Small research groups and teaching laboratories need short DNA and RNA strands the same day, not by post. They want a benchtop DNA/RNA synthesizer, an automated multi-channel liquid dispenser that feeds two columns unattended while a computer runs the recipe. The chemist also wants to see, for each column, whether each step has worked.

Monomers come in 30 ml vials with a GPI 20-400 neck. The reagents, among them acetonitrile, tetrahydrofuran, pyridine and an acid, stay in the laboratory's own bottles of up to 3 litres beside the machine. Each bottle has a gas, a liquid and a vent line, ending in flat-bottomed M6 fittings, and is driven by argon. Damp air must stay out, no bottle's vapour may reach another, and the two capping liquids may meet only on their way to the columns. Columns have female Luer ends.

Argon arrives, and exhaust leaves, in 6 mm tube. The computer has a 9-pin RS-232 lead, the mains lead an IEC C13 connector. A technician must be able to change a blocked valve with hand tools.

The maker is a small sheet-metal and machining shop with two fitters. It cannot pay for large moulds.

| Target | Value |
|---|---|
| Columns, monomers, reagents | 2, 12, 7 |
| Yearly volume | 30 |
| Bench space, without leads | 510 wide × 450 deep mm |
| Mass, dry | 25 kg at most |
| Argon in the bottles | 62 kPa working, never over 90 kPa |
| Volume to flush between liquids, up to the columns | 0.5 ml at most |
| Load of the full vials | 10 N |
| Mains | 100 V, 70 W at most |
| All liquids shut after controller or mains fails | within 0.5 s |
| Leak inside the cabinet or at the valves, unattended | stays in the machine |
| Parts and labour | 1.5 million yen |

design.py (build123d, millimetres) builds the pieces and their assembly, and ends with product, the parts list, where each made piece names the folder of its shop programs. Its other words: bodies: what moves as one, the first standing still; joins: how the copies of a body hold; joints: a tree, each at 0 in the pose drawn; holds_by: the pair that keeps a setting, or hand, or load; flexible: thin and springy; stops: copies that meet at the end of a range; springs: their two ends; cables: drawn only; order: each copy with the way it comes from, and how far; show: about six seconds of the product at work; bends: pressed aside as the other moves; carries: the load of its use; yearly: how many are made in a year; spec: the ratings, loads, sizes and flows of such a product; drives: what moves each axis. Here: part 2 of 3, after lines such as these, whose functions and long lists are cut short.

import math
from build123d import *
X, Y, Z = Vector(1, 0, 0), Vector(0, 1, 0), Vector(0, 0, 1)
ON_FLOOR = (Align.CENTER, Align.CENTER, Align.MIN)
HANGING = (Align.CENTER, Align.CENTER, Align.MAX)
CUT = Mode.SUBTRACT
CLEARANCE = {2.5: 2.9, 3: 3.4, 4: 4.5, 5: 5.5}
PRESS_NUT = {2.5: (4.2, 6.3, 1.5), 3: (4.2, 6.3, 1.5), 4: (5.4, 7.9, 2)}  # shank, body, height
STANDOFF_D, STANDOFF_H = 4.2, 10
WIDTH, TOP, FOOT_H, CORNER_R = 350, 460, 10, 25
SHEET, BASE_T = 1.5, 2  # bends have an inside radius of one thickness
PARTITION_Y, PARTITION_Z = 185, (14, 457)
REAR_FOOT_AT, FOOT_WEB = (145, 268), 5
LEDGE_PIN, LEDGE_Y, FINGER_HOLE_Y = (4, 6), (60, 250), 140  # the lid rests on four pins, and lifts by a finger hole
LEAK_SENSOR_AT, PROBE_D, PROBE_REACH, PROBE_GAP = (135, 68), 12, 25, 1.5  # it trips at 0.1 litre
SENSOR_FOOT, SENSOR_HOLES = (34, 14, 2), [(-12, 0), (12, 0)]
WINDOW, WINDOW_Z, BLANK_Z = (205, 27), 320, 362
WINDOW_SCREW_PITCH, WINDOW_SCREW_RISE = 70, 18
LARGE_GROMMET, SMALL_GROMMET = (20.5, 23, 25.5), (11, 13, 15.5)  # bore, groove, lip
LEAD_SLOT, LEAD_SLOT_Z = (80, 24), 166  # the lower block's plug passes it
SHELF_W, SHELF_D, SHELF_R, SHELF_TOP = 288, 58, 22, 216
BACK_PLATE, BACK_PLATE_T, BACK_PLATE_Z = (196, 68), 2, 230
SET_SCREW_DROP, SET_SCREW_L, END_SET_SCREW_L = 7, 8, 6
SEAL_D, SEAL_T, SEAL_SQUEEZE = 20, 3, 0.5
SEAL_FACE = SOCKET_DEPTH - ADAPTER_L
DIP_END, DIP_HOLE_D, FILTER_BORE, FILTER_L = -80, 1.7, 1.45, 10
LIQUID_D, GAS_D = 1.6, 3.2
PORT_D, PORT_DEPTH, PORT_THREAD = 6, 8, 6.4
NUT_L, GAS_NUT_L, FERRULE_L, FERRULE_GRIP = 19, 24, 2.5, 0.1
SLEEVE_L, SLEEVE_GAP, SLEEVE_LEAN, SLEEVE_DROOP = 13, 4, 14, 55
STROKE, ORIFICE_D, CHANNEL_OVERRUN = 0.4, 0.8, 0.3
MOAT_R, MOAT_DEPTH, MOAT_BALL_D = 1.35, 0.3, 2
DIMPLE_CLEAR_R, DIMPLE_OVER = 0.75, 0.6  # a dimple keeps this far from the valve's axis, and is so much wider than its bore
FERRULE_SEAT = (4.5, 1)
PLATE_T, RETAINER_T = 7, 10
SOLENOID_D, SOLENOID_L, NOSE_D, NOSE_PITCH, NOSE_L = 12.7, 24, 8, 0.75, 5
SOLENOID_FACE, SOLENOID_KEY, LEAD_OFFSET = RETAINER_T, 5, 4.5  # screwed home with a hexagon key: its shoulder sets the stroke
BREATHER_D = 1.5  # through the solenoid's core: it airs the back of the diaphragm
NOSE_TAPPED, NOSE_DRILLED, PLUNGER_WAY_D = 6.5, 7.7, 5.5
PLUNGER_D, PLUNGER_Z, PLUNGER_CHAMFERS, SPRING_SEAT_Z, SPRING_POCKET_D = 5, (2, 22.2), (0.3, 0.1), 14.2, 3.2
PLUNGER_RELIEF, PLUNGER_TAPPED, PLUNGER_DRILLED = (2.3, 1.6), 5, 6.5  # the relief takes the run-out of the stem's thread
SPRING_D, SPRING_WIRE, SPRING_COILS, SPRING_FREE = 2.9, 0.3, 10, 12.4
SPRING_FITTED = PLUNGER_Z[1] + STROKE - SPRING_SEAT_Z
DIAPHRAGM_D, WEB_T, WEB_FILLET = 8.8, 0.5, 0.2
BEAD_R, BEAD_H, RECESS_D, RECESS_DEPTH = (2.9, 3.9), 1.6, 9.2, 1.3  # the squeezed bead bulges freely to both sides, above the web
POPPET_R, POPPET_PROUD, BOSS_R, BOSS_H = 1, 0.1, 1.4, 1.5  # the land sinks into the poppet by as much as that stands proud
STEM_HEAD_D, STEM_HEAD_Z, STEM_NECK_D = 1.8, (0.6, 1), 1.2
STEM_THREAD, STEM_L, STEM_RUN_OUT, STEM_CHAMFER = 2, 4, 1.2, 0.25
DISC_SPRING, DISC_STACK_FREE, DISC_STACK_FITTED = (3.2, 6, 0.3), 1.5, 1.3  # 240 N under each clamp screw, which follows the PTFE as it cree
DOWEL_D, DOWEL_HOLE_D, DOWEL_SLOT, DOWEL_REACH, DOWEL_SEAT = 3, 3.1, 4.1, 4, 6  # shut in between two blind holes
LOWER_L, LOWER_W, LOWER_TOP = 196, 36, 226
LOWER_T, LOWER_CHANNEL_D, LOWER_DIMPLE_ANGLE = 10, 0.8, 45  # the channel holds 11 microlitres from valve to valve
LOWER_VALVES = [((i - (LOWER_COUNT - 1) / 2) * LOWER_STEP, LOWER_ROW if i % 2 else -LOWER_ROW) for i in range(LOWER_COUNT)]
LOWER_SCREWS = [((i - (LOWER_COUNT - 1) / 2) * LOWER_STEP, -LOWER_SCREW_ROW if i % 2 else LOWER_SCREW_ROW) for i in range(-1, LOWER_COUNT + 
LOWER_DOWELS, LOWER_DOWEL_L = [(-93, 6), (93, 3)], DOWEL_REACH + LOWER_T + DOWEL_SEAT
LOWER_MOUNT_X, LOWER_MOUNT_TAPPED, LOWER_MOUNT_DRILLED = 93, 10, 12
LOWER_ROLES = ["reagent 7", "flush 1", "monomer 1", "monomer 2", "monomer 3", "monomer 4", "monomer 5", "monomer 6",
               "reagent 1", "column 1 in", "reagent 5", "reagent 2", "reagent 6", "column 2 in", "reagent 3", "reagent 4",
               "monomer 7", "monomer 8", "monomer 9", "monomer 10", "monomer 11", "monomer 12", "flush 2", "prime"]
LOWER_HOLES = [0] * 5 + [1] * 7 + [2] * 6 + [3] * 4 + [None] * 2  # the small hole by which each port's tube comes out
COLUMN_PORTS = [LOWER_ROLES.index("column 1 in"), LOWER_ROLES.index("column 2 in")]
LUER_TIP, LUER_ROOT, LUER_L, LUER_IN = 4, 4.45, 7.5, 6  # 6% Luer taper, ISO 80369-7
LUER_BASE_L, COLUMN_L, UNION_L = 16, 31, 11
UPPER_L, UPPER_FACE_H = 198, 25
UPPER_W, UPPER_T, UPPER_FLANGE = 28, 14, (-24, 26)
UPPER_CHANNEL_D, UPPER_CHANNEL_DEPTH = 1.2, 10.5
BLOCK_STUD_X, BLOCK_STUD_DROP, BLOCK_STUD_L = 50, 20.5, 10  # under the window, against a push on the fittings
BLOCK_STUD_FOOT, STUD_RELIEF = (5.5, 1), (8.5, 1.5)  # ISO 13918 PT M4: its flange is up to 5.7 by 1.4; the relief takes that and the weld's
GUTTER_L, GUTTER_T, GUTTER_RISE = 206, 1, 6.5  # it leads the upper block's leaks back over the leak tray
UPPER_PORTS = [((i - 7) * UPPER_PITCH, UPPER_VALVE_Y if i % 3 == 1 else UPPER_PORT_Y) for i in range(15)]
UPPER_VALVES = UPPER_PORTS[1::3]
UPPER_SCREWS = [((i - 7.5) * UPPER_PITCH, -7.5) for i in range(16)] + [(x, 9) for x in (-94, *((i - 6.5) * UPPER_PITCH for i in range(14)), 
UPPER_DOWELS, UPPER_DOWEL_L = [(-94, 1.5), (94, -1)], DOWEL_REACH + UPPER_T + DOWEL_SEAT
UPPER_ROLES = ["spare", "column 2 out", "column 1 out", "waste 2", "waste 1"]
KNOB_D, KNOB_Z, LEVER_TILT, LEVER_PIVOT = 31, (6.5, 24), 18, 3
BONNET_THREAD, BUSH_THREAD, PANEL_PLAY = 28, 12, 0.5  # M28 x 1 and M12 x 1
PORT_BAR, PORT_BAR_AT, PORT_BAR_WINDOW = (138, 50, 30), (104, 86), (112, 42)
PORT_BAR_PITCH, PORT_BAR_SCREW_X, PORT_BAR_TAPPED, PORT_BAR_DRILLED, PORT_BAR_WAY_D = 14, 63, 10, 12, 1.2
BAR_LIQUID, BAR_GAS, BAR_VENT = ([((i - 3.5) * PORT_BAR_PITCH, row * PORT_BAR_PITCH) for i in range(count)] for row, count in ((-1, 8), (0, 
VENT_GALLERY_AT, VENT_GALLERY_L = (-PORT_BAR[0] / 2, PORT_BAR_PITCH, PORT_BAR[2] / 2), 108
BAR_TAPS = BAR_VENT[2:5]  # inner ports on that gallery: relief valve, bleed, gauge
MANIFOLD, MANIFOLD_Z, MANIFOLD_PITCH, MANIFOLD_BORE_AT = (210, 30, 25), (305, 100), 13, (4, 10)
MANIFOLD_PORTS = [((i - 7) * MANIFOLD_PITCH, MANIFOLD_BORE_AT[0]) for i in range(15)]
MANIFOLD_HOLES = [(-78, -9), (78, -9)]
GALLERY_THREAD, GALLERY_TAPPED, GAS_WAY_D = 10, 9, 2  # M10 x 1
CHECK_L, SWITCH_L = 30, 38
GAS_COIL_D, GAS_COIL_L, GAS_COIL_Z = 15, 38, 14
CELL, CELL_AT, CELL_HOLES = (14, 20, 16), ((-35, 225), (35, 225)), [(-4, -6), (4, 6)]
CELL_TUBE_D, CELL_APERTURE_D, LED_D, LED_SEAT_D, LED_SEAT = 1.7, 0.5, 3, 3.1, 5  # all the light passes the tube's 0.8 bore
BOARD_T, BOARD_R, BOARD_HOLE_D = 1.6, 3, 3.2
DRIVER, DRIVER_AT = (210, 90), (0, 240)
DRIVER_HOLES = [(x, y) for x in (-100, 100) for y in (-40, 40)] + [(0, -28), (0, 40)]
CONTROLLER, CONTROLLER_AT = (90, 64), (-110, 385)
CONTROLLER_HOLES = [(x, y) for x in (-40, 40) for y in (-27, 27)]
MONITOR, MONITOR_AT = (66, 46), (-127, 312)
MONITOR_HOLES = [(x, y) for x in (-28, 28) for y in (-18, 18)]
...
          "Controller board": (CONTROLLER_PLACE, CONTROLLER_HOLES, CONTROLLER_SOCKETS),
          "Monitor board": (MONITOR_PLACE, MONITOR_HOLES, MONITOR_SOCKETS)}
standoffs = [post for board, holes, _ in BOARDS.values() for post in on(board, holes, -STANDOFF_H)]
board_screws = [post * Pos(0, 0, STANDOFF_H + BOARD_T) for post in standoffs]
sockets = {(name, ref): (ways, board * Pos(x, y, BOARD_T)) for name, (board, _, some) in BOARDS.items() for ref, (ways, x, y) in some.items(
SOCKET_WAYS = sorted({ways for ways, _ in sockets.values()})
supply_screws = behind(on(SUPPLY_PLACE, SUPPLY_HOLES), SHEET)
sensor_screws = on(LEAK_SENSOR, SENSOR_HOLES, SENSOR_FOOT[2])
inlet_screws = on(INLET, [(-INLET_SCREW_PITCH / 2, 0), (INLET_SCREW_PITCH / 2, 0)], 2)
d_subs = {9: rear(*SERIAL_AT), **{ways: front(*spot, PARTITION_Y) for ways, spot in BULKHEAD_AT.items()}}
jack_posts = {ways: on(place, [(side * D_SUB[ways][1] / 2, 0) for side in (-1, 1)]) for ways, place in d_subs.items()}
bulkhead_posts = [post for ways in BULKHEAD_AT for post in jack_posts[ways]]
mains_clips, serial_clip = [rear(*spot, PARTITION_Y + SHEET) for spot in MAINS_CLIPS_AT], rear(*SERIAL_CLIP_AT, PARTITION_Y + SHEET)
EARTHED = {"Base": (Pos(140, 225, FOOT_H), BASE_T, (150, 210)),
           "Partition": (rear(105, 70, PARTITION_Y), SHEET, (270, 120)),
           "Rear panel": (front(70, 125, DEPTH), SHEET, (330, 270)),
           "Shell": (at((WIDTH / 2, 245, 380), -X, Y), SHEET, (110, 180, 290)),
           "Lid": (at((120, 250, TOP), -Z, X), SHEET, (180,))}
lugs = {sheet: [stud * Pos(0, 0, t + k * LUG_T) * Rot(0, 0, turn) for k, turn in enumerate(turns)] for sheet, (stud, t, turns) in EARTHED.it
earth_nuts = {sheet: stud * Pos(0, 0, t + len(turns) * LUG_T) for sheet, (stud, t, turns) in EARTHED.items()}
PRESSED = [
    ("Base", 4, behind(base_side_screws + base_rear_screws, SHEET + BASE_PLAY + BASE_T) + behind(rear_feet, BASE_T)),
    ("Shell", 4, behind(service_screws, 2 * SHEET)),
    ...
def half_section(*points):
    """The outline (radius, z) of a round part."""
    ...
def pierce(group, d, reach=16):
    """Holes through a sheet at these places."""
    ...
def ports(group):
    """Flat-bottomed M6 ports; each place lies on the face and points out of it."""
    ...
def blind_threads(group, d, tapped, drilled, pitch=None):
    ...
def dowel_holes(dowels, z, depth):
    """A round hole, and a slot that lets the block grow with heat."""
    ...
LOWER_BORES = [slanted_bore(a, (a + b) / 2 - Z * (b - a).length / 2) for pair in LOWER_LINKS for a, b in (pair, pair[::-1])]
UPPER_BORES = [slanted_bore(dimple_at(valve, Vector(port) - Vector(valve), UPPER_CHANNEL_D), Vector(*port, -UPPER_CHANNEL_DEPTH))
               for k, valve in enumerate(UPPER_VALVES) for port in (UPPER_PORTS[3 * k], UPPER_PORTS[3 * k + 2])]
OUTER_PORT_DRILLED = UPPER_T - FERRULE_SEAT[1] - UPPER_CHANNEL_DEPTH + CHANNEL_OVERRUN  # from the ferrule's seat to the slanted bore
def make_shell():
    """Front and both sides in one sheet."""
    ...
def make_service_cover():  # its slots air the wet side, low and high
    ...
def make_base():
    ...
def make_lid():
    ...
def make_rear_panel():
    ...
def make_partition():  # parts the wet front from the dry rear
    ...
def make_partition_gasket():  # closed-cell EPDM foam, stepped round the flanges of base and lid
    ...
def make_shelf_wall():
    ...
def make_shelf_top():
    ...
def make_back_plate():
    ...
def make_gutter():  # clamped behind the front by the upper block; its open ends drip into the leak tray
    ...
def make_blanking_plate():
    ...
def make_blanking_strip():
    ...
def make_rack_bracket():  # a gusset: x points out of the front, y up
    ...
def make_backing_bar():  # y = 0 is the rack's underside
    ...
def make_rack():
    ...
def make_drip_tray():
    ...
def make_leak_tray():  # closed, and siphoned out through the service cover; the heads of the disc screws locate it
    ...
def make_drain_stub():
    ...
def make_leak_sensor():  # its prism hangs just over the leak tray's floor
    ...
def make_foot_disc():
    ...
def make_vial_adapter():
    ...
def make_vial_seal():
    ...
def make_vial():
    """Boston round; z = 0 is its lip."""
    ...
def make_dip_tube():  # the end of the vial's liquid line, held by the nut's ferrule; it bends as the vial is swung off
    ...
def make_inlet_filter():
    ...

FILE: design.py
# ---------------------------------------------------------------- valves


def valve_block(size, valves, port_spots, bores, bore_d, screws, dowels):
    """Its valve face is finish cut after the orifices are drilled, and last of all lapped flat to Ra 0.2."""
    (length, width, t), dimple_r = size, (bore_d + DIMPLE_OVER) / 2
    with BuildPart() as block:
        Box(length, width, t, align=HANGING)
        with Locations(*valves):
            Hole(ORIFICE_D / 2)
        with Locations(*[(x, y, MOAT_BALL_D / 2 - MOAT_DEPTH) for x, y in valves]):
            Torus(MOAT_R, MOAT_BALL_D / 2, mode=CUT)
        with Locations(*[start for start, _, _ in bores]):
            Cone(0, dimple_r, dimple_r, align=HANGING, mode=CUT)
        with Locations(*[(x, y, -t) for x, y in port_spots]):
            Cylinder(FERRULE_SEAT[0] / 2, FERRULE_SEAT[1], align=ON_FLOOR, mode=CUT)
            Cylinder(ORIFICE_D / 2, FERRULE_SEAT[1] + OUTER_PORT_DRILLED, align=ON_FLOOR, mode=CUT)
        for half in (bores[::2], bores[1::2]):
            with Locations(*[at(start, along) for start, along, _ in half]):
                Cylinder(bore_d / 2, half[0][2], align=ON_FLOOR, mode=CUT)
        with Locations(*screws):
            Hole(CLEARANCE[2.5] / 2)
        dowel_holes(dowels, 0, t)
    return block.part


def make_lower_block():
    return valve_block((LOWER_L, LOWER_W, LOWER_T), LOWER_VALVES, LOWER_VALVES, LOWER_BORES, LOWER_CHANNEL_D, LOWER_SCREWS, LOWER_DOWELS)


def make_upper_block():
    return valve_block((UPPER_L, UPPER_W, UPPER_T), UPPER_VALVES, UPPER_PORTS, UPPER_BORES, UPPER_CHANNEL_D, UPPER_SCREWS, UPPER_DOWELS)


def port_plate_holes(port_spots, screws, dowels):
    with Locations(*port_spots):
        Hole(PORT_D / 2)
    with Locations(*screws):
        Hole(CLEARANCE[2.5] / 2)
    dowel_holes(dowels, 0, DOWEL_REACH + 0.5)


def make_lower_port_plate():
    with BuildPart() as plate:
        Box(LOWER_L, LOWER_W, PLATE_T, align=HANGING)
        port_plate_holes(LOWER_VALVES, LOWER_SCREWS, LOWER_DOWELS)
    return plate.part


def make_upper_port_plate():
    """Its raised face stands flush in the window; its lower flange lies on the gutter."""
    under = PLATE_T - SHEET - GUTTER_T
    with BuildPart() as plate:
        Box(UPPER_L, UPPER_FACE_H, PLATE_T, align=HANGING)
        for edge, t in zip(UPPER_FLANGE, (PLATE_T - SHEET, under)):
            with Locations((0, edge / 2)):
                Box(UPPER_L, abs(edge), t, align=HANGING)
        port_plate_holes(UPPER_PORTS, UPPER_SCREWS, UPPER_DOWELS)
        with Locations(*[(screw.position.X, -WINDOW_SCREW_RISE) for screw in window_screws]):
            Hole(2)
        with Locations(*[Pos(stud.position.X, BLOCK_STUD_DROP, -under) * FLIP for stud in block_studs]):
            CounterBoreHole(CLEARANCE[5] / 2, STUD_RELIEF[0] / 2, STUD_RELIEF[1])
    return plate.part


def retainer_holes(valves, screws, dowels):
    blind_threads(on(Pos(0, 0, RETAINER_T), valves), NOSE_D, NOSE_TAPPED, NOSE_DRILLED, NOSE_PITCH)
    for spots, d in ((valves, PLUNGER_WAY_D), (screws, 2.5)):
        with Locations(*spots):
            Hole(d / 2)
    with Locations(*valves):
        Cylinder(RECESS_D / 2, RECESS_DEPTH, align=ON_FLOOR, mode=CUT)
    with Locations(*dowels):
        Cylinder(DOWEL_D / 2, DOWEL_SEAT, align=ON_FLOOR, mode=CUT)


def make_lower_retainer():
    with BuildPart() as retainer:
        Box(LOWER_L, LOWER_W, RETAINER_T, align=ON_FLOOR)
        retainer_holes(LOWER_VALVES, LOWER_SCREWS, LOWER_DOWELS)
        blind_threads([front(side * LOWER_MOUNT_X, RETAINER_T / 2, -LOWER_W / 2) for side in (-1, 1)], 4, LOWER_MOUNT_TAPPED, LOWER_MOUNT_DRILLED)
    return retainer.part


def make_upper_retainer():
    with BuildPart() as retainer:
        Box(UPPER_L, UPPER_W, RETAINER_T, align=ON_FLOOR)
        retainer_holes(UPPER_VALVES, UPPER_SCREWS, UPPER_DOWELS)
    return retainer.part


def make_diaphragm():
    rim, (inner, outer), (under, over) = DIAPHRAGM_D / 2, BEAD_R, STEM_HEAD_Z
    with BuildPart() as diaphragm:  # poppet, web, bead, and a boss that is moulded round the stem's head
        with BuildSketch(Plane.XZ) as section:
            Polygon((0, -POPPET_PROUD), (POPPET_R, -POPPET_PROUD), (BOSS_R, 0), (rim, 0), (rim, WEB_T), (outer, WEB_T), (outer, BEAD_H), (inner, BEAD_H),
                    (inner, WEB_T), (BOSS_R, WEB_T), (BOSS_R, BOSS_H), (STEM_NECK_D / 2, BOSS_H), (STEM_NECK_D / 2, over), (STEM_HEAD_D / 2, over),
                    (STEM_HEAD_D / 2, under), (0, under), align=None)
            fillet(section.vertices().filter_by_position(Axis.Y, WEB_T, WEB_T).sort_by(Axis.X)[:2], WEB_FILLET)
        revolve(axis=Axis.Z)
    return diaphragm.part


def make_valve_stem():  # moulded into the diaphragm; screwed into the plunger up to its collar, with thread lock
    head, neck, r, (under, over), collar = STEM_HEAD_D / 2, STEM_NECK_D / 2, STEM_THREAD / 2, STEM_HEAD_Z, PLUNGER_Z[0]
    with BuildPart() as stem:
        revolve(half_section((0, under), (head, under), (head, over), (neck, over), (neck, BOSS_H), (BOSS_R, BOSS_H), (BOSS_R, collar), (r, collar),
                             (r, collar + STEM_L), (0, collar + STEM_L)), Axis.Z)
        chamfer(stem.edges().group_by(Axis.Z)[-1], STEM_CHAMFER)
    return stem.part


def make_solenoid():
    nose, end, bore, core = SOLENOID_FACE - NOSE_L, SOLENOID_FACE + SOLENOID_L, PLUNGER_D / 2 + 0.05, PLUNGER_Z[1] + STROKE
    with BuildPart() as solenoid:
        revolve(half_section((bore, nose), (NOSE_D / 2 - 0.5, nose), (NOSE_D / 2, nose + 0.5), (NOSE_D / 2, SOLENOID_FACE),
                             (SOLENOID_D / 2, SOLENOID_FACE), (SOLENOID_D / 2, end - 0.5), (SOLENOID_D / 2 - 0.5, end), (BREATHER_D / 2, end),
                             (BREATHER_D / 2, core), (bore, core)), Axis.Z)
        with BuildSketch(Plane.XY.offset(end)):
            RegularPolygon(SOLENOID_KEY / 2, 6, major_radius=False)
        extrude(amount=-3, mode=CUT)
    return solenoid.part


def make_plunger():
    tip, end = PLUNGER_Z
    with BuildPart() as plunger:
        with Locations((0, 0, tip)):
            Cylinder(PLUNGER_D / 2, end - tip, align=ON_FLOOR)
        for rim, size in zip(plunger.edges().filter_by(GeomType.CIRCLE).sort_by(Axis.Z), PLUNGER_CHAMFERS):
            chamfer(rim, size)
        with Locations((0, 0, SPRING_SEAT_Z)):
            Cylinder(SPRING_POCKET_D / 2, end - SPRING_SEAT_Z, align=ON_FLOOR, mode=CUT)
        with Locations((0, 0, tip)):
            Cylinder(PLUNGER_RELIEF[0] / 2, PLUNGER_RELIEF[1], align=ON_FLOOR, mode=CUT)
        blind_threads([Pos(0, 0, tip) * FLIP], STEM_THREAD, PLUNGER_TAPPED, PLUNGER_DRILLED)
    return plunger.part


def make_valve_spring():
    with BuildPart() as spring:
        Cylinder(SPRING_D / 2, SPRING_FITTED, align=ON_FLOOR)
        Hole(SPRING_D / 2 - SPRING_WIRE)
    return spring.part


def make_disc_spring_stack():  # two nested pairs, rim to rim, at their free height
    bore, rim, pair, half = DISC_SPRING[0] / 2, DISC_SPRING[1] / 2, 2 * DISC_SPRING[2], DISC_STACK_FREE / 2
    with BuildPart() as stack:
        revolve(half_section((bore, 0), (rim, half - pair), (rim, half + pair), (bore, 2 * half), (bore, 2 * half - pair), (rim - 0.2, half), (bore, pair)), Axis.Z)
    return stack.part

# ---------------------------------------------------------------- fittings and columns


def fitting(length, head, tube_d):
    """An M6 nut with its ferrule, whose tip is z = 0; head is the diameter and height of the fluted grip."""
    r, neck = head[0] / 2, length - head[1]
    with BuildPart() as nut:
        revolve(half_section((0, 0), (2.1, 0), (2.1, FERRULE_L), (PORT_D / 2, 3), (PORT_D / 2, neck), (r, neck), (r, length - 0.6), (r - 0.6, length), (0, length)), Axis.Z)
        with Locations((0, 0, neck)):
            with PolarLocations(r + 0.2, 10):
                Box(1, 0.9, head[1], align=ON_FLOOR, mode=CUT)
        if tube_d:
            Hole((tube_d - FERRULE_GRIP) / 2)
            with Locations((0, 0, FERRULE_L)):
                Cylinder(tube_d / 2 + 0.05, length, align=ON_FLOOR, mode=CUT)
    return nut.part


def make_tube_nut():
    return fitting(NUT_L, (9.5, 8), LIQUID_D)


def make_gas_nut():
    return fitting(GAS_NUT_L, (10.5, 10), GAS_D)


def make_port_plug():
    return fitting(NUT_L, (9.5, 8), 0)


def make_flush_check_valve():
    return fitting(CHECK_L, (10.5, 19), LIQUID_D)


def make_gas_check_valve():
    return fitting(CHECK_L, (10.5, 19), GAS_D)


def make_pressure_switch():
    return fitting(SWITCH_L, (12, 27), 0)


def sleeve(tube_d):
    with BuildPart() as marker:
        Cylinder(tube_d / 2 + 0.8, SLEEVE_L, align=ON_FLOOR)
        Hole(tube_d / 2 + 0.1)
    return marker.part


def make_liquid_tube_tag():
    return sleeve(LIQUID_D)


def make_gas_tube_tag():
    return sleeve(GAS_D)


def make_luer_adapter():
    with BuildPart() as adapter:
        add(fitting(LUER_BASE_L, (9, 6), 0))
        with Locations((0, 0, LUER_BASE_L)):
            Cone(LUER_ROOT / 2, LUER_TIP / 2, LUER_L, align=ON_FLOOR)
        Hole(0.6)
    return adapter.part


def make_column():
    """A bed of porous glass between two frits, with a female Luer at each end."""
    mouth, floor = (LUER_TIP + (LUER_ROOT - LUER_TIP) * LUER_IN / LUER_L) / 2, LUER_TIP / 2
    with BuildPart() as column:
        revolve(half_section((mouth, 0), (4, 0), (4, 8), (4.5, 8.5), (4.5, 20), (3.3, 21), (3.3, COLUMN_L - 1), (3.9, COLUMN_L - 1), (3.9, COLUMN_L),
                             (mouth, COLUMN_L), (floor, COLUMN_L - LUER_IN), (floor, COLUMN_L - 8), (0.8, COLUMN_L - 8), (0.8, 20),
                             (2.5, 19), (2.5, 11), (0.8, 10), (0.8, 8), (floor, 8), (floor, LUER_IN)), Axis.Z)
    return column.part


def make_luer_union():
    with BuildPart() as union:
        Cylinder(5.2, UNION_L, align=ON_FLOOR)
        chamfer(union.edges().filter_by(GeomType.CIRCLE), 0.8)
        Cone(LUER_TIP / 2, LUER_ROOT / 2, LUER_L, align=HANGING)
        ports([Pos(0, 0, UNION_L)])
        Hole(0.6)
    return union.part


def grommet(bore, groove, lip):
    """z = 0 is the outer face of its sheet."""
    with BuildPart() as ring:
        revolve(half_section((bore / 2, 0.7), (bore / 2 + 0.5, 1.2), (lip / 2 - 0.5, 1.2), (lip / 2, 0.7), (lip / 2, 0), (groove / 2, 0), (groove / 2, -SHEET),
                             (groove / 2 + 0.7, -SHEET), (groove / 2 - 0.3, -SHEET - 2), (bore / 2, -SHEET - 2)), Axis.Z)
    return ring.part


def make_large_grommet():
    return grommet(*LARGE_GROMMET)


def make_small_grommet():
    return grommet(*SMALL_GROMMET)


def make_slot_edging():
    length, width = LEAD_SLOT
    with BuildPart() as edging:
        with BuildSketch(Plane.XY.offset(1)):
            SlotOverall(length + 2, width + 2)
            SlotOverall(length - 3, width - 3, mode=CUT)
        extrude(amount=-SHEET - 2)
        with BuildSketch():
            SlotOverall(length + 4, width + 4)
            SlotOverall(length, width, mode=CUT)
        extrude(amount=-SHEET, mode=CUT)
    return edging.part

# ---------------------------------------------------------------- gas parts; z = 0 is the outer face of the left side

# The mouths of their push-in fittings
REGULATOR_IN, REGULATOR_OUT = at((30, 0, -42), X), at((0, 0, -62), -Z)
COCK_IN, COCK_REAR = at((22, 0, -22), X), [at((x, 0, -44), -Z) for x in (-5.5, 5.5)]
GAUGE_IN, ARGON_OUT = at((0, 0, -40), -Z), at((-22, 0, -22), -X)
CHECK_IN, RELIEF_OUT, ELBOW_OUT = at((0, -15, 16), -Y), at((0, 15, 16), Y), at((15, 0, 11), X)
EXHAUST_INS = [at((x, y, -30), -Z) for x in (-10, 0, 10) for y in (-5, 5)]
INLINE_OUT = Pos(0, 0, CHECK_L)


def push_in(mouths, tube_d, length=13):
    with Locations(*mouths):
        Cylinder(tube_d / 2 + 2.5, length, align=HANGING)
        Cylinder(tube_d / 2 + 0.05, 6, align=HANGING, mode=CUT)


def make_regulator():
    with BuildPart() as regulator:
        revolve(half_section((0, 12), (10, 12), (10, 6), (BONNET_THREAD / 2, 6), (BONNET_THREAD / 2, -SHEET), (17, -SHEET), (17, -20), (0, -20)), Axis.Z)
        with BuildSketch(Plane.XY.offset(-20)):
            RectangleRounded(36, 36, 5)
        extrude(amount=-30)
        push_in([REGULATOR_IN, REGULATOR_OUT], 4)
    return regulator.part


def make_regulator_knob():
    with BuildPart() as knob:
        with Locations((0, 0, KNOB_Z[0])):
            Cylinder(KNOB_D / 2, KNOB_Z[1] - KNOB_Z[0], align=ON_FLOOR)
        fillet(knob.edges().group_by(Axis.Z)[-1], 2)
        with Locations((0, 0, KNOB_Z[0] + 3)):
            with PolarLocations(KNOB_D / 2 + 1.5, 12):
                Cylinder(2.4, KNOB_Z[1], align=ON_FLOOR, mode=CUT)
        Cylinder(10.05, 12, align=ON_FLOOR, mode=CUT)
    return knob.part


def make_panel_nut():
    with BuildPart() as nut:
        with BuildSketch():
            RegularPolygon(16.5, 8, major_radius=False)
            Circle(BONNET_THREAD / 2, mode=CUT)
        extrude(amount=5)
    return nut.part


def make_gauge():
    dial = 8
    with BuildPart() as gauge:
        revolve(half_section((0, dial), (18.5, dial), (18.5, 10), (20, 10), (21, 9), (21, 0), (BONNET_THREAD / 2, 0), (BONNET_THREAD / 2, -10),
                             (12, -10), (12, -19), (5, -19), (5, -33), (0, -33)), Axis.Z)
        push_in([GAUGE_IN], GAS_D)
        with BuildSketch(Plane.XY.offset(dial)):
            with PolarLocations(15.5, 11, start_angle=135, angular_range=270, endpoint=True):
                Rectangle(3.5, 0.6)
        extrude(amount=-0.3, mode=CUT)
        with BuildSketch(Plane.XY.offset(dial)):
            Circle(2)
            Polygon((-1, 0), (0, -13), (1, 0), align=None)
        extrude(amount=0.8)
    return gauge.part


def toggle_cock(inlet, inlet_d, outlets):
    with BuildPart() as cock:
        Cylinder(BUSH_THREAD / 2, 13)
        with BuildSketch(Plane.XY.offset(-SHEET)):
            RectangleRounded(22, 18, 3)
        extrude(amount=-30)
        with Locations((0, 0, LEVER_PIVOT - 3.5)):
            Cylinder(3.55, 10, align=ON_FLOOR, mode=CUT)
        push_in([inlet], inlet_d, 15)
        push_in(outlets, 4)
    return cock.part


def make_argon_cock():
    return toggle_cock(COCK_IN, 6, COCK_REAR)


def make_vent_cock():
    return toggle_cock(COCK_REAR[0], GAS_D, COCK_REAR[1:])


def make_cock_lever():
    with BuildPart() as lever:
        with BuildSketch(Plane.YZ) as paddle:
            Polygon((-8, 6.5), (8, 6.5), (1.8, 23.5), (-1.8, 23.5), align=None)
            fillet(paddle.vertices(), 1.2)
        extrude(amount=4.5, both=True)
        Cylinder(2, 8, align=ON_FLOOR)
        Sphere(3.5)
    return lever.part


def make_argon_inlet():
    with BuildPart() as inlet:
        with BuildSketch(Plane.XY.offset(-SHEET)):
            RegularPolygon(10, 6, major_radius=False)
        extrude(amount=-34)
        Cylinder(BUSH_THREAD / 2, 16)
        push_in([ARGON_OUT, Pos(0, 0, 11)], 6)
    return inlet.part


def make_exhaust_outlet():  # its hose goes to the fume extraction
    with BuildPart() as outlet:
        with BuildSketch(Plane.XY.offset(-SHEET)):
            RegularPolygon(16, 6, major_radius=False)
        extrude(amount=-18)
        Cylinder(BUSH_THREAD / 2, 16)
        push_in(EXHAUST_INS, 4)
        push_in([Pos(0, 0, 11)], 6)
    return outlet.part


def make_gas_manifold():
    with BuildPart() as manifold:
        Box(*MANIFOLD, align=ON_FLOOR)
        pierce([at((0, *MANIFOLD_BORE_AT), X)], GALLERY_THREAD - 1, MANIFOLD[0])
        pierce([at((side * MANIFOLD[0] / 2, *MANIFOLD_BORE_AT), X) for side in (-1, 1)], GALLERY_THREAD, 2 * GALLERY_TAPPED)
        ports(on(Pos(0, 0, MANIFOLD[2]), MANIFOLD_PORTS))
        with Locations(*[(x, y, MANIFOLD_BORE_AT[1]) for x, y in MANIFOLD_PORTS]):
            Cylinder(GAS_WAY_D / 2, MANIFOLD[2], align=ON_FLOOR, mode=CUT)
        with Locations(*MANIFOLD_HOLES):
            Hole(CLEARANCE[4] / 2)
    return manifold.part


def screw_in_elbow(mouth, tube_d):
    """An M10 x 1 body with a push-in fitting that swivels on it."""
    height = mouth.position.Z
    with BuildPart() as body:
        Cylinder(GALLERY_THREAD / 2, 7, align=HANGING)
        with BuildSketch():
            RegularPolygon(6.5, 6, major_radius=False)
        extrude(amount=height - 6)
        Cylinder(5.5, height + 6, align=ON_FLOOR)
        push_in([mouth], tube_d)
        with Locations((0, 0, height)):
            Cylinder(1.2, height + 7, align=HANGING, mode=CUT)
        with Locations(mouth):
            Cylinder(1, 15, align=HANGING, mode=CUT)
    return body.part


def make_check_valve():
    return screw_in_elbow(CHECK_IN, 4)


def make_gas_valve():  # shuts the reagent branch off, and lets its manifold's argon out, when its coil has no current
    with BuildPart() as valve:
        with Locations(at((3, 0, GAS_COIL_Z), X)):
            Cylinder(GAS_COIL_D / 2, GAS_COIL_L - 3, align=ON_FLOOR)
        add(screw_in_elbow(CHECK_IN, 4))
    return valve.part


def inline_fitting(way_d):
    """An M6 body for a flat-bottomed port, with a 4 mm push-in fitting at its end."""
    with BuildPart() as body:
        add(fitting(CHECK_L - 6, (12, 13), 0))
        push_in([INLINE_OUT], 4)
        Hole(way_d / 2)
    return body.part


def make_bottle_relief_valve():
    return inline_fitting(PORT_BAR_WAY_D)


def make_bleed_restrictor():
    return inline_fitting(ORIFICE_D)


def make_relief_valve():
    return screw_in_elbow(RELIEF_OUT, 4)


def make_vent_elbow():
    return screw_in_elbow(ELBOW_OUT, GAS_D)


def make_port_bar():
    """The lines of the seven reagent bottles, which stand beside the cabinet, and of the waste can under the bench screw in here in place of the plugs."""
    mouth = at(VENT_GALLERY_AT, -X)
    with BuildPart() as bar:
        Box(*PORT_BAR, align=ON_FLOOR)
        ports(on(Pos(0, 0, PORT_BAR[2]), BAR_LIQUID + BAR_GAS + BAR_TAPS) + [Pos(*spot) * FLIP for spot in BAR_LIQUID + BAR_GAS + BAR_VENT])
        with Locations(*BAR_LIQUID, *BAR_GAS, *BAR_TAPS):
            Hole(PORT_BAR_WAY_D / 2)
        with Locations(*BAR_VENT):
            Cylinder(PORT_BAR_WAY_D / 2, VENT_GALLERY_AT[2], align=ON_FLOOR, mode=CUT)
        blind_threads([mouth], GALLERY_THREAD, GALLERY_TAPPED, VENT_GALLERY_L, 1)
        blind_threads(on(FLIP, [(-PORT_BAR_SCREW_X, 0), (PORT_BAR_SCREW_X, 0)]), 4, PORT_BAR_TAPPED, PORT_BAR_DRILLED)
    return bar.part


def make_monitor_cell():  # the light crosses the clear tube from a column
    middle = (0, 0, CELL[2] / 2)
    with BuildPart() as cell:
        Box(*CELL, align=ON_FLOOR)
        pierce([at(middle, Y)], CELL_TUBE_D, CELL[1])
        pierce([at(middle, X)], CELL_APERTURE_D, CELL[0])
        pierce([at((side * CELL[0] / 2, 0, CELL[2] / 2), X) for side in (-1, 1)], LED_SEAT_D, 2 * LED_SEAT)
        with Locations(*CELL_HOLES):
            Hole(CLEARANCE[3] / 2)
    return cell.part

# ---------------------------------------------------------------- electrics

TERMINALS = [at((-SUPPLY[0] / 2, (k - 3) * TERMINAL_PITCH, TERMINAL_Z), -X) for k in range(7)]  # L, N, earth, two -V, two +V
PROBE_END, GAS_COIL_END = at((0, SENSOR_FOOT[1] / 2, PROBE_REACH), Y, X), at((GAS_COIL_L, 0, GAS_COIL_Z), X, Y)  # where their leads leave
INLET_TABS = [at((x, 10, -52), -Z) for x in (8, 0, -8)]  # L, N, earth


def bare_board(size, holes):
    with BuildPart() as board:
        with BuildSketch():
            RectangleRounded(*size, BOARD_R)
            with Locations(*holes):
                Circle(BOARD_HOLE_D / 2, mode=CUT)
        extrude(amount=BOARD_T)
    return board.part


def make_driver_board():
    return bare_board(DRIVER, DRIVER_HOLES)

def make_controller_board():
    return bare_board(CONTROLLER, CONTROLLER_HOLES)


def make_monitor_board():
    return bare_board(MONITOR, MONITOR_HOLES)


def plug_plan(ways, tight=0):
    """The plug's section: two ribs on one side key it."""
    span = (ways - 1) * XH_PITCH
    with BuildSketch() as plan:
        with Locations((0, sum(XH_BODY_Y) / 2)):
            Rectangle(span + 3.2, 4.1 + tight)
        with Locations((0, XH_BODY_Y[1])):
            with GridLocations(span + 0.8, 0, 2, 1):
                Rectangle(0.8, 2, align=(Align.CENTER, Align.MAX))
    return Pos(0, 0, 2) * plan.sketch


def make_socket(ways):
    with BuildPart() as socket:
        with Locations((0, sum(XH_BODY_Y) / 2)):
            Box((ways - 1) * XH_PITCH + 4.9, XH_BODY_Y[1] - XH_BODY_Y[0], XH_H, align=ON_FLOOR)
        extrude(plug_plan(ways), XH_H, mode=CUT)
    return socket.part


def make_plug(ways):
    with BuildPart() as plug:
        extrude(plug_plan(ways, 0.04), PLUG_TOP - 2)
        with Locations((0, sum(XH_BODY_Y) / 2, PLUG_TOP)):
            Box((ways - 1) * XH_PITCH + 4.8, 4.1, 1, align=HANGING)
    return plug.part


def make_power_supply():
    length, width, height = SUPPLY
    with BuildPart() as supply:
        Box(length, width, height, align=ON_FLOOR)
        with Locations((-length / 2, 0, TERMINAL_Z + 4)):
            Box(28, width - 4, height, align=ON_FLOOR, mode=CUT)
        with Locations(*[(terminal.position.X + 6, terminal.position.Y, TERMINAL_Z + 4) for terminal in TERMINALS]):
            Cylinder(3, 2, align=ON_FLOOR)
        with Locations((7, 0, height)):
            with GridLocations(8, 44, 13, 2):
                Box(3, 36, 1, align=HANGING, mode=CUT)
        with Locations(*SUPPLY_HOLES):
            Cylinder(1.5, 6, align=ON_FLOOR, mode=CUT)
    return supply.part


def make_mains_inlet():
    with BuildPart() as inlet:
        with BuildSketch():
            RectangleRounded(INLET_SCREW_PITCH + 10, INLET_CUTOUT[1] + 8, 6)
            with GridLocations(INLET_SCREW_PITCH, 0, 2, 1):
                Circle(CLEARANCE[3] / 2, mode=CUT)
        extrude(amount=2)
        with BuildSketch():
            RectangleRounded(INLET_CUTOUT[0] - 0.5, INLET_CUTOUT[1] - 0.5, 1.5)
        extrude(amount=-42)
        with Locations(*INLET_TABS):
            Cylinder(2.5, 10, align=HANGING)
        with BuildSketch(Plane.XY.offset(2)):
            Polygon((-12, -22), (12, -22), (12, -10), (8, -6), (-8, -6), (-12, -10), align=None)
            with Locations((-7, -16), (0, -12), (7, -16)):
                Rectangle(2, 4, mode=CUT)
        extrude(amount=-16, mode=CUT)
        with Locations((0, 0.5, 2)):
            Box(22, 8, 0.6, align=ON_FLOOR)  # fuse drawer
        with Locations((0, 15, 2)):
            Box(18, 12, 2, align=ON_FLOOR)  # rocker
    return inlet.part


def contacts(ways):
    """The ways of a D-sub, from left to right."""
    rows = 3 if ways == 50 else 2
    counts = [(ways + 1) // rows - row % 2 for row in range(rows)]
    return sorted(((k - (n - 1) / 2) * D_SUB_PITCH[0], ((rows - 1) / 2 - row) * D_SUB_PITCH[1]) for row, n in enumerate(counts) for k in range(n))


def d_shape(size, grown=0):
    with BuildSketch() as shape:
        Trapezoid(size[0] + grown, size[1] + grown, 80, rotation=180)
        fillet(shape.vertices(), 2 + grown / 2)
    return shape.sketch


def make_d_sub_socket(ways):
    """Its flange lies behind the sheet, whose other face is z = 0."""
    plate, pitch, shell, nose = D_SUB[ways]
    with BuildPart() as socket:
        with BuildSketch(Plane.XY.offset(-SHEET)):
            RectangleRounded(*plate, 1)
        extrude(amount=-D_SUB_FLANGE_T)
        extrude(Pos(0, 0, -SHEET) * d_shape(shell), D_SUB_TAIL + SHEET, dir=Z)
        extrude(Pos(0, 0, -SHEET) * d_shape(nose), 6, dir=Z)
        with Locations(*[(side * pitch / 2, 0, -SHEET) for side in (-1, 1)]):
            Cylinder(2.6, POST_THREAD_L - SHEET, align=HANGING)
            Hole(1.5)
        with Locations(*contacts(ways)):
            Cylinder(0.55, 6, align=ON_FLOOR, mode=CUT)
    return socket.part


def make_d_sub_plug(ways):
    plate, pitch, shell, nose = D_SUB[ways]
    with BuildPart() as plug:
        with BuildSketch(Plane.XY.offset(POST_H)):
            RectangleRounded(*plate, 1)
            with GridLocations(pitch, 0, 2, 1):
                Circle(1.6, mode=CUT)
        extrude(amount=D_SUB_FLANGE_T)
        extrude(Pos(0, 0, POST_H) * (d_shape(nose, 1.4) - d_shape(nose, 0.4)), 5.8, dir=-Z)
        extrude(Pos(0, 0, POST_H) * d_shape(shell, -0.4), D_SUB_HOOD - POST_H, dir=Z)
    return plug.part


def make_jack_post():
    with BuildPart() as post:
        with BuildSketch():
            RegularPolygon(2.5, 6, major_radius=False)
        extrude(amount=POST_H)
        Cylinder(1.5, POST_THREAD_L, align=HANGING)
        with Locations((0, 0, POST_H)):
            Hole(1.5, POST_TAPPED)
    return post.part


def make_earth_lug():
    with BuildPart() as lug:
        with BuildSketch():
            Circle(4)
            Rectangle(LUG_L, 3.6, align=(Align.MIN, Align.CENTER))
            Circle(2.15, mode=CUT)
        extrude(amount=LUG_T)
        with Locations(at((LUG_L, 0, 2.1), X)):
            Cylinder(2, 8, align=HANGING)
    return lug.part


def make_cable_clip():
    stem, catch = CLIP_HOLE_D / 2 - 0.1, -SHEET - 0.1
    with BuildPart() as clip:
        revolve(half_section((0, 0), (stem, 0), (stem, catch), (stem + 0.5, catch), (stem - 0.8, catch - 4), (0, catch - 4)), Axis.Z)
        Box(2.2, 2 * CLIP_HOLE_D, 8, align=HANGING, mode=CUT)
        with BuildSketch(Plane.XZ):
            with Locations((0, CLIP[2] / 2)):
                RectangleRounded(CLIP[0], CLIP[2], 3)
                RectangleRounded(CLIP[0] - 3, CLIP[2] - 3, 1.5, mode=CUT)
            with Locations((0, CLIP[2])):
                Rectangle(1, 4, mode=CUT)
        extrude(amount=CLIP[1] / 2, both=True)
    return clip.part


def make_led():
    with BuildPart() as led:
        Cylinder(LED_D / 2, 5.2, align=ON_FLOOR)
        fillet(led.edges().group_by(Axis.Z)[-1], 1.4)
        Cylinder(1.9, 1, align=ON_FLOOR)
        Box(3, 0.5, 4, align=HANGING)
    return led.part

# ---------------------------------------------------------------- standard parts


def screw(d, length, head_d, head_h, head_edge, key=None):
    """A screw with a hexagon socket of that key, or a cross recess."""
    with BuildPart() as body:
        Cylinder(head_d / 2, head_h, align=ON_FLOOR)
        fillet(body.edges().group_by(Axis.Z)[-1], head_edge)
        Cylinder(d / 2, length, align=HANGING)
        chamfer(body.edges().group_by(Axis.Z)[0], 0.12 * d)
        with BuildSketch(Plane.XY.offset(head_h)):
            if key:
                RegularPolygon(key / 2, 6, major_radius=False)
            else:
                Rectangle(d, 0.25 * d)
                Rectangle(0.25 * d, d)
        extrude(amount=-0.55 * head_h, mode=CUT)
    return body.part


def make_cap_screw(d, length):  # ISO 4762
    return screw(d, length, 1.5 * d + 1, d, 0.1 * d, d - 1)


def make_button_screw(d, length):  # ISO 7380
    return screw(d, length, 1.9 * d, 0.55 * d, 0.47 * d, 0.62 * d)


def make_pan_screw(d, length):  # ISO 7045
    return screw(d, length, 2 * d - 0.4, 0.8 * d, 1.1)


def make_set_screw(length):  # ISO 4026 M4
    with BuildPart() as body:
        Cylinder(2, length, align=HANGING)
        chamfer(body.edges().group_by(Axis.Z)[0], 0.45)
        with BuildSketch():
            RegularPolygon(1, 6, major_radius=False)
        extrude(amount=-2.3, mode=CUT)
    return body.part


def make_press_nut(d):
    shank, outside, height = PRESS_NUT[d]
    with BuildPart() as nut:
        Cylinder(outside / 2, height, align=ON_FLOOR)
        Cylinder(shank / 2, 0.9, align=HANGING)
        Hole(d / 2)
    return nut.part


def make_hex_nut(d, flats, height):
    with BuildPart() as nut:
        with BuildSketch():
            RegularPolygon(flats / 2, 6, major_radius=False)
            Circle(d / 2, mode=CUT)
        extrude(amount=height)
    return nut.part


def make_ring(bore, outside, height):
    with BuildPart() as ring:
        Cylinder(outside / 2, height, align=ON_FLOOR)
        Hole(bore / 2)
    return ring.part


def make_pin(d, length):
    with BuildPart() as pin:
        Cylinder(d / 2, length, align=ON_FLOOR)
        chamfer(pin.edges().filter_by(GeomType.CIRCLE), 0.3)
    return pin.part


def make_block_stud():  # ISO 13918 PT M4
    with BuildPart() as stud:
        add(make_pin(4, BLOCK_STUD_L))
        Cylinder(BLOCK_STUD_FOOT[0] / 2, BLOCK_STUD_FOOT[1], align=ON_FLOOR)
    return stud.part


def make_rubber_foot():
    with BuildPart() as foot:
        revolve(half_section((2.2, 0), (13, 0), (11, FOOT_H), (5, FOOT_H), (5, FOOT_WEB), (2.2, FOOT_WEB)), Axis.Z)
    return foot.part

# ---------------------------------------------------------------- every copy

valves = lower_valves + upper_valves
ROLES = LOWER_ROLES + UPPER_ROLES
lower_nuts = [lower_ports[i] for i in lower_lines]
upper_plugs, dark_nut, upper_nuts = upper_ports[:3], upper_ports[10], upper_ports[3:10] + upper_ports[11:]
gauge_ports, switch_ports = [monomer_gas_ports[0], bottle_gauge_port], [monomer_gas_ports[-1], reagent_gas_ports[-1]]
monomer_vent_port, vial_ports = monomer_gas_ports[1], monomer_gas_ports[2:-1]
bottle_checks, flush_ports, spare_gas_ports = reagent_gas_ports[1:8], reagent_gas_ports[8:10], reagent_gas_ports[:1] + reagent_gas_ports[10:-1]
manifold_nuts, inner_gas_nuts = monomer_gas_ports[:-1], [*bar_gas_nuts, bottle_gauge_port]
lower_dowels, upper_dowels = on(LOWER, LOWER_DOWELS, -LOWER_T - DOWEL_REACH), on(UPPER, UPPER_DOWELS, -UPPER_T - DOWEL_REACH)
gauge_nuts = behind(gauges, SHEET)

places = {
    "Shell": [CABINET],
    "Base": [CABINET],
    "Lid": [LID],
    "Rear panel": [REAR_PANEL],
    "Partition": [PARTITION],
    "Partition gasket": [front(0, 0, PARTITION_Y)],
    "Service cover": [SERVICE],
    "Ledge pin": ledge_pins,
    "Shelf wall": [RACK],
    "Shelf top": [Pos(0, 0, SHELF_TOP - SHEET)],
    "Back plate": [front(0, BACK_PLATE_Z)],
    "Blanking plate": [front(0, BLANK_Z, SHEET)],
    "Blanking strip": [front(0, BLANK_Z, SHEET)],
    "Foot disc": discs,
    "Rubber foot": rear_feet,
    "Large grommet": large_grommets + [finger_grommet],
    "Small grommet": tube_grommets + [hose_grommet],
    "Slot edging": [lead_slot],
    "Rack bracket": brackets,
    "Backing bar": backing_bars,
    "Rack": [RACK],
    "Drip tray": [DRIP_TRAY_PLACE],
    "Drain stub": [DRAIN_STUB],
    "Leak tray": [LEAK_TRAY_PLACE],
    "Leak sensor": [LEAK_SENSOR],
    "Gutter": [GUTTER],
    "Vial adapter": adapters,
    "Vial seal": [a * Pos(0, 0, SEAL_FACE - SEAL_T) for a in adapters],
    "Vial": [a * Pos(0, 0, SEAL_FACE - SEAL_T + SEAL_SQUEEZE) for a in adapters],
    "Dip tube": adapters,
    "Inlet filter": [a * Pos(0, 0, DIP_END) for a in adapters],
    "Lower port plate": [LOWER * Pos(0, 0, -LOWER_T)],
    "Lower block": [LOWER],
    "Lower retainer": [LOWER],
    "Upper port plate": [UPPER * Pos(0, 0, -UPPER_T)],
    "Upper block": [UPPER],
    "Upper retainer": [UPPER],
    "Dowel": upper_dowels,
    "Short dowel": lower_dowels,
    "Diaphragm": valves,
    "Valve stem": valves,
    "Plunger": valves,
    "Valve spring": [valve * Pos(0, 0, SPRING_SEAT_Z) for valve in valves],
    "Solenoid": valves,
    "Tube nut": lower_nuts + upper_nuts + column_nuts + vial_liquid_nuts + bar_liquid_nuts,
    "Dark tube nut": [dark_nut],
    "Gas nut": vial_gas_nuts + manifold_nuts + inner_gas_nuts,
    "Port plug": upper_plugs + spare_gas_ports + bar_plugs,
    "Liquid tube tag": [*lower_sleeves.values(), *upper_sleeves.values(), *column_sleeves, *vial_liquid_sleeves],
    "Gas tube tag": [*vial_gas_sleeves, HIGH_SLEEVE],
    "Luer adapter": [lower_ports[i] for i in COLUMN_PORTS],
    "Column": columns,
    "Luer union": unions,
    "Regulator": regulators,
    "Regulator knob": regulators,
    "Gauge": gauges,
    "Panel nut": regulators + gauge_nuts,
    "Argon cock": [COCK],
    "Cock lever": [LEVER],
    "Argon inlet": [ARGON_INLET],
    "Vent cock": vent_cocks,
    "Vent lever": vent_levers,
    "Exhaust outlet": [EXHAUST],
    "Bush nut": [COCK, ARGON_INLET, EXHAUST, *vent_cocks],
    "Gas manifold": manifolds,
    "Check valve": [CHECK_VALVE],
    "Gas valve": [GAS_VALVE],
    "Relief valve": relief_valves,
    "Flush check valve": flush_ports,
    "Bottle check valve": bottle_checks,
    "Vent check valve": vent_checks,
    "Vent elbow": [VENT_ELBOW],
    "Bottle relief valve": [BOTTLE_RELIEF],
    "Bleed restrictor": [BLEED],
    "Pressure switch": switch_ports,
    "Port bar": [PORT_BAR_PLACE],
    "Monitor cell": cells,
    "Monitor LED": leds,
    "Photodiode": photodiodes,
    **{name: [board[0]] for name, board in BOARDS.items()},
    **{f"{kind} {n} way": [place for ways, place in sockets.values() if ways == n] for kind in ("Socket", "Plug") for n in SOCKET_WAYS},
    "Power supply": [SUPPLY_PLACE],
    "Mains inlet": [INLET],
    "Serial socket": [d_subs[9]],
    **{f"Bulkhead {kind} {n} way": [d_subs[n]] for kind in ("socket", "plug") for n in BULKHEAD_AT},
    "Jack post": jack_posts[9] + bulkhead_posts,
    "Plug screw": [post * Pos(0, 0, POST_H + D_SUB_FLANGE_T) for post in bulkhead_posts],
    "Earth stud": [stud for stud, _, _ in EARTHED.values()],
    "Earth lug": [lug for stack in lugs.values() for lug in stack],
    "Earth nut": list(earth_nuts.values()),
    "Cable clip": [*mains_clips, serial_clip],
    "Standoff": standoffs,
    **{f"Press nut M{d}": [nut for _, thread, nuts in PRESSED if thread == d for nut in nuts] for d in PRESS_NUT},
    "Cover screw": base_side_screws + base_rear_screws + rear_panel_screws + partition_screws + shelf_screws + service_screws,
    "Long cover screw": disc_screws + foot_screws + bar_screws,
    "Lid screw": lid_front_screws + lid_side_screws + lid_rear_screws,
    "Window screw": window_screws + blank_screws,
    "Block mount screw": lower_mount_screws,
    "Block stud": block_studs,
    "Block nut": [stud * Pos(0, 0, PLATE_T - SHEET) for stud in block_studs],
    "Disc spring stack": lower_stacks + upper_stacks,
    "Lower clamp screw": [stack * Pos(0, 0, DISC_STACK_FITTED) for stack in lower_stacks],
    "Upper clamp screw": [stack * Pos(0, 0, DISC_STACK_FITTED) for stack in upper_stacks],
    "Bracket bolt": bracket_bolts,
    "Rack bolt": rack_bolts,
    "Rack washer": rack_washers,
    "Set screw": [tip * Pos(0, 0, SET_SCREW_L) for tip in set_screw_tips[2:-2]],
    "End set screw": [tip * Pos(0, 0, END_SET_SCREW_L) for tip in set_screw_tips[:2] + set_screw_tips[-2:]],
    "Manifold screw": manifold_screws,
    "Cell screw": cell_screws,
    "Board screw": board_screws + supply_screws + inlet_screws + sensor_screws,
}


def copies(name, piece):
    return [place * piece for place in places[name]]


def names(piece, some=None):
    """The names of a piece's copies: all, or those at some of its places."""
    return [f"{piece}-{k}" for k, place in enumerate(places[piece], 1) if some is None or any(place is other for other in some)]


if __name__ == "__main__":
    assembly = Compound(children=[
        *copies("Shell", make_shell()),  # Shell
        *copies("Base", make_base()),  # Base
        *copies("Lid", make_lid()),  # Lid
        *copies("Rear panel", make_rear_panel()),  # Rear panel
        *copies("Partition", make_partition()),  # Partition
        *copies("Partition gasket", make_partition_gasket()),  # Partition gasket
        *copies("Service cover", make_service_cover()),  # Service cover
        *copies("Ledge pin", make_pin(*LEDGE_PIN)),  # Ledge pin
        *copies("Shelf wall", make_shelf_wall()),  # Shelf wall
        *copies("Shelf top", make_shelf_top()),  # Shelf top
        *copies("Back plate", make_back_plate()),  # Back plate
        *copies("Blanking plate", make_blanking_plate()),  # Blanking plate
        *copies("Blanking strip", make_blanking_strip()),  # Blanking strip
        *copies("Foot disc", make_foot_disc()),  # Foot disc
        *copies("Rubber foot", make_rubber_foot()),  # Rubber foot
        *copies("Large grommet", make_large_grommet()),  # Large grommet
        *copies("Small grommet", make_small_grommet()),  # Small grommet
        *copies("Slot edging", make_slot_edging()),  # Slot edging
        *copies("Rack bracket", make_rack_bracket()),  # Rack bracket
        *copies("Backing bar", make_backing_bar()),  # Backing bar
        *copies("Rack", make_rack()),  # Rack
        *copies("Drip tray", make_drip_tray()),  # Drip tray
        *copies("Drain stub", make_drain_stub()),  # Drain stub
        *copies("Leak tray", make_leak_tray()),  # Leak tray
        *copies("Leak sensor", make_leak_sensor()),  # Leak sensor
        *copies("Gutter", make_gutter()),  # Gutter
        *copies("Vial adapter", make_vial_adapter()),  # Vial adapter
        *copies("Vial seal", make_vial_seal()),  # Vial seal
        *copies("Vial", make_vial()),  # Vial
        *copies("Dip tube", make_dip_tube()),  # Dip tube
        *copies("Inlet filter", make_inlet_filter()),  # Inlet filter
        *copies("Lower port plate", make_lower_port_plate()),  # Lower port plate
        *copies("Lower block", make_lower_block()),  # Lower block
        *copies("Lower retainer", make_lower_retainer()),  # Lower retainer
        *copies("Upper port plate", make_upper_port_plate()),  # Upper port plate
        *copies("Upper block", make_upper_block()),  # Upper block
        *copies("Upper retainer", make_upper_retainer()),  # Upper retainer
        *copies("Dowel", make_pin(DOWEL_D, UPPER_DOWEL_L)),  # Dowel
        *copies("Short dowel", make_pin(DOWEL_D, LOWER_DOWEL_L)),  # Short dowel
        *copies("Diaphragm", make_diaphragm()),  # Diaphragm
        *copies("Valve stem", make_valve_stem()),  # Valve stem
        *copies("Plunger", make_plunger()),  # Plunger
        *copies("Valve spring", make_valve_spring()),  # Valve spring
        *copies("Solenoid", make_solenoid()),  # Solenoid
        *copies("Tube nut", make_tube_nut()),  # Tube nut
        *copies("Dark tube nut", make_tube_nut()),  # Dark tube nut
        *copies("Gas nut", make_gas_nut()),  # Gas nut
        *copies("Port plug", make_port_plug()),  # Port plug
        *copies("Liquid tube tag", make_liquid_tube_tag()),  # Liquid tube tag
        *copies("Gas tube tag", make_gas_tube_tag()),  # Gas tube tag
        *copies("Luer adapter", make_luer_adapter()),  # Luer adapter
        *copies("Column", make_column()),  # Column
        *copies("Luer union", make_luer_union()),  # Luer union
        *copies("Regulator", make_regulator()),  # Regulator
        *copies("Regulator knob", make_regulator_knob()),  # Regulator knob
        *copies("Gauge", make_gauge()),  # Gauge
        *copies("Panel nut", make_panel_nut()),  # Panel nut
        *copies("Argon cock", make_argon_cock()),  # Argon cock
        *copies("Cock lever", make_cock_lever()),  # Cock lever
        *copies("Argon inlet", make_argon_inlet()),  # Argon inlet
        *copies("Vent cock", make_vent_cock()),  # Vent cock
        *copies("Vent lever", make_cock_lever()),  # Vent lever
        *copies("Exhaust outlet", make_exhaust_outlet()),  # Exhaust outlet
        *copies("Bush nut", make_hex_nut(BUSH_THREAD, 18, 6)),  # Bush nut
        *copies("Gas manifold", make_gas_manifold()),  # Gas manifold
        *copies("Check valve", make_check_valve()),  # Check valve
        *copies("Gas valve", make_gas_valve()),  # Gas valve
        *copies("Relief valve", make_relief_valve()),  # Relief valve
        *copies("Flush check valve", make_flush_check_valve()),  # Flush check valve
        *copies("Bottle check valve", make_gas_check_valve()),  # Bottle check valve
        *copies("Vent check valve", make_gas_check_valve()),  # Vent check valve
        *copies("Vent elbow", make_vent_elbow()),  # Vent elbow
        *copies("Bottle relief valve", make_bottle_relief_valve()),  # Bottle relief valve
        *copies("Bleed restrictor", make_bleed_restrictor()),  # Bleed restrictor
        *copies("Pressure switch", make_pressure_switch()),  # Pressure switch
        *copies("Port bar", make_port_bar()),  # Port bar
        *copies("Monitor cell", make_monitor_cell()),  # Monitor cell
        *copies("Monitor LED", make_led()),  # Monitor LED
        *copies("Photodiode", make_led()),  # Photodiode
        *copies("Driver board", make_driver_board()),  # Driver board
        *copies("Controller board", make_controller_board()),  # Controller board
        *copies("Monitor board", make_monitor_board()),  # Monitor board
        *copies("Socket 2 way", make_socket(2)),  # Socket 2 way
        *copies("Socket 3 way", make_socket(3)),  # Socket 3 way
        *copies("Socket 4 way", make_socket(4)),  # Socket 4 way
        *copies("Socket 5 way", make_socket(5)),  # Socket 5 way
        *copies("Socket 6 way", make_socket(6)),  # Socket 6 way
        *copies("Socket 16 way", make_socket(16)),  # Socket 16 way
        *copies("Plug 2 way", make_plug(2)),  # Plug 2 way
        *copies("Plug 3 way", make_plug(3)),  # Plug 3 way
        *copies("Plug 4 way", make_plug(4)),  # Plug 4 way
        *copies("Plug 5 way", make_plug(5)),  # Plug 5 way
        *copies("Plug 6 way", make_plug(6)),  # Plug 6 way
        *copies("Plug 16 way", make_plug(16)),  # Plug 16 way
        *copies("Power supply", make_power_supply()),  # Power supply
        *copies("Mains inlet", make_mains_inlet()),  # Mains inlet
        *copies("Serial socket", make_d_sub_socket(9)),  # Serial socket
        *copies("Bulkhead socket 15 way", make_d_sub_socket(15)),  # Bulkhead socket 15 way
        *copies("Bulkhead socket 25 way", make_d_sub_socket(25)),  # Bulkhead socket 25 way
        *copies("Bulkhead socket 50 way", make_d_sub_socket(50)),  # Bulkhead socket 50 way
        *copies("Bulkhead plug 15 way", make_d_sub_plug(15)),  # Bulkhead plug 15 way
        *copies("Bulkhead plug 25 way", make_d_sub_plug(25)),  # Bulkhead plug 25 way
        *copies("Bulkhead plug 50 way", make_d_sub_plug(50)),  # Bulkhead plug 50 way
        *copies("Jack post", make_jack_post()),  # Jack post
        *copies("Plug screw", make_pan_screw(3, 4)),  # Plug screw
        *copies("Earth stud", make_pin(STUD_D, 12)),  # Earth stud
        *copies("Earth lug", make_earth_lug()),  # Earth lug
        *copies("Earth nut", make_hex_nut(4, 7, 5)),  # Earth nut
        *copies("Cable clip", make_cable_clip()),  # Cable clip
        *copies("Standoff", make_ring(3, STANDOFF_D, STANDOFF_H)),  # Standoff
        *copies("Press nut M2.5", make_press_nut(2.5)),  # Press nut M2.5
        *copies("Press nut M3", make_press_nut(3)),  # Press nut M3
        *copies("Press nut M4", make_press_nut(4)),  # Press nut M4
        *copies("Cover screw", make_button_screw(4, 6)),  # Cover screw
        *copies("Long cover screw", make_button_screw(4, 10)),  # Long cover screw
        *copies("Lid screw", make_button_screw(2.5, 6)),  # Lid screw
        *copies("Window screw", make_cap_screw(4, 8)),  # Window screw
        *copies("Block mount screw", make_cap_screw(4, 12)),  # Block mount screw
        *copies("Block stud", make_block_stud()),  # Block stud
        *copies("Block nut", make_hex_nut(4, 7, 3.2)),  # Block nut
        *copies("Disc spring stack", make_disc_spring_stack()),  # Disc spring stack
        *copies("Lower clamp screw", make_button_screw(2.5, 25)),  # Lower clamp screw
        *copies("Upper clamp screw", make_button_screw(2.5, 30)),  # Upper clamp screw
        *copies("Bracket bolt", make_cap_screw(5, 16)),  # Bracket bolt
        *copies("Rack bolt", make_cap_screw(5, 25)),  # Rack bolt
        *copies("Rack washer", make_ring(5.3, 10, 1)),  # Rack washer
        *copies("Set screw", make_set_screw(SET_SCREW_L)),  # Set screw
        *copies("End set screw", make_set_screw(END_SET_SCREW_L)),  # End set screw
        *copies("Manifold screw", make_cap_screw(4, 30)),  # Manifold screw
        *copies("Cell screw", make_pan_screw(3, 20)),  # Cell screw
        *copies("Board screw", make_pan_screw(3, 6)),  # Board screw
    ])

# ---------------------------------------------------------------- tubes and cables

TUBE, EARTH = "#dde3ec plastic", "#6aa62a plastic"
POLES = {-1: "red plastic", 1: "black plastic"}


def station(place, z=0, x=0, y=0, back=False):
    """A point of a cable on a place, where it runs along that place's z, or back against it."""
    return (place * Pos(x, y, z)).position, way(place) * (-1 if back else 1)


def turned_round(stations):
    return [(s[0], -s[1]) if len(s) == 2 else s for s in reversed([s if isinstance(s, tuple) else tuple(s) for s in stations])]


def cable(d, finish, stations):
    """Stations are a point with a direction, or a bare point that the cable passes smoothly."""
    points = [Vector(s[0]) if len(tuple(s)) == 2 else Vector(s) for s in stations]
    through = []
    for k, (s, point) in enumerate(zip(stations, points)):
        ahead = s[1] if len(tuple(s)) == 2 else (point - points[k - 1]).normalized() + (points[k + 1] - point).normalized()
        through.append(["frame", [round(v, 2) for v in point], [round(v, 3) for v in ahead.normalized()]])
    return {"d": d, "finish": finish, "through": through}


def out_of(nut, length=NUT_L, tag=None):
    return [station(nut), station(nut, length)] + ([station(tag), station(tag, SLEEVE_L)] if tag else [])


def into(nut, length=NUT_L, tag=None):
    return turned_round(out_of(nut, length, tag))


def inward(hole, x, y):
    """Through a grommet toward the rear, at (x, y) from its middle."""
    return [station(hole, 1.5, x, y, True), station(hole, -4, x, y, True)]


def outward(hole, x, y):
    return turned_round(inward(hole, x, y))


def on_ring(r, angle):
    return r * math.cos(math.radians(angle)), r * math.sin(math.radians(angle))


def u_turn(a, b, drop=0):
    """The far point of a loop behind the front, from one hole to another."""
    start, end = a[-1][0], b[0][0]
    return [(start + end) / 2 + Y * (12 + 0.35 * (end - start).length) - Z * drop]


def down_to_lower_block(i):
    """From behind the front out through its hole and down into lower port i."""
    neighbours = [k for k in lower_lines if lower_exits[k] is lower_exits[i]]
    spread = neighbours.index(i) - (len(neighbours) - 1) / 2
    spot = (-7.5, 0.5 - 2 * spread) if LOWER_HOLES[i] is None else (1.7 * spread, -0.8)
    return outward(lower_exits[i], *spot) + into(lower_ports[i], NUT_L, lower_sleeves[i])

def from_upper_block(port, hole, x, y=2.5):
    """Out of an upper port, down, and in through a hole."""
    start, end = out_of(upper_ports[port], NUT_L, upper_sleeves.get(port)), inward(hole, x, y)
    middle = (start[-1][0] + end[0][0]) / 2
    return start + [Vector(middle.X, -26 if port in upper_sleeves else -21, middle.Z)] + end


def through_cell(cell):
    return [(cell.position + Vector(0, -CELL[2] / 2, z), -Z) for z in (CELL[1] / 2 + 2, -CELL[1] / 2 - 2)]
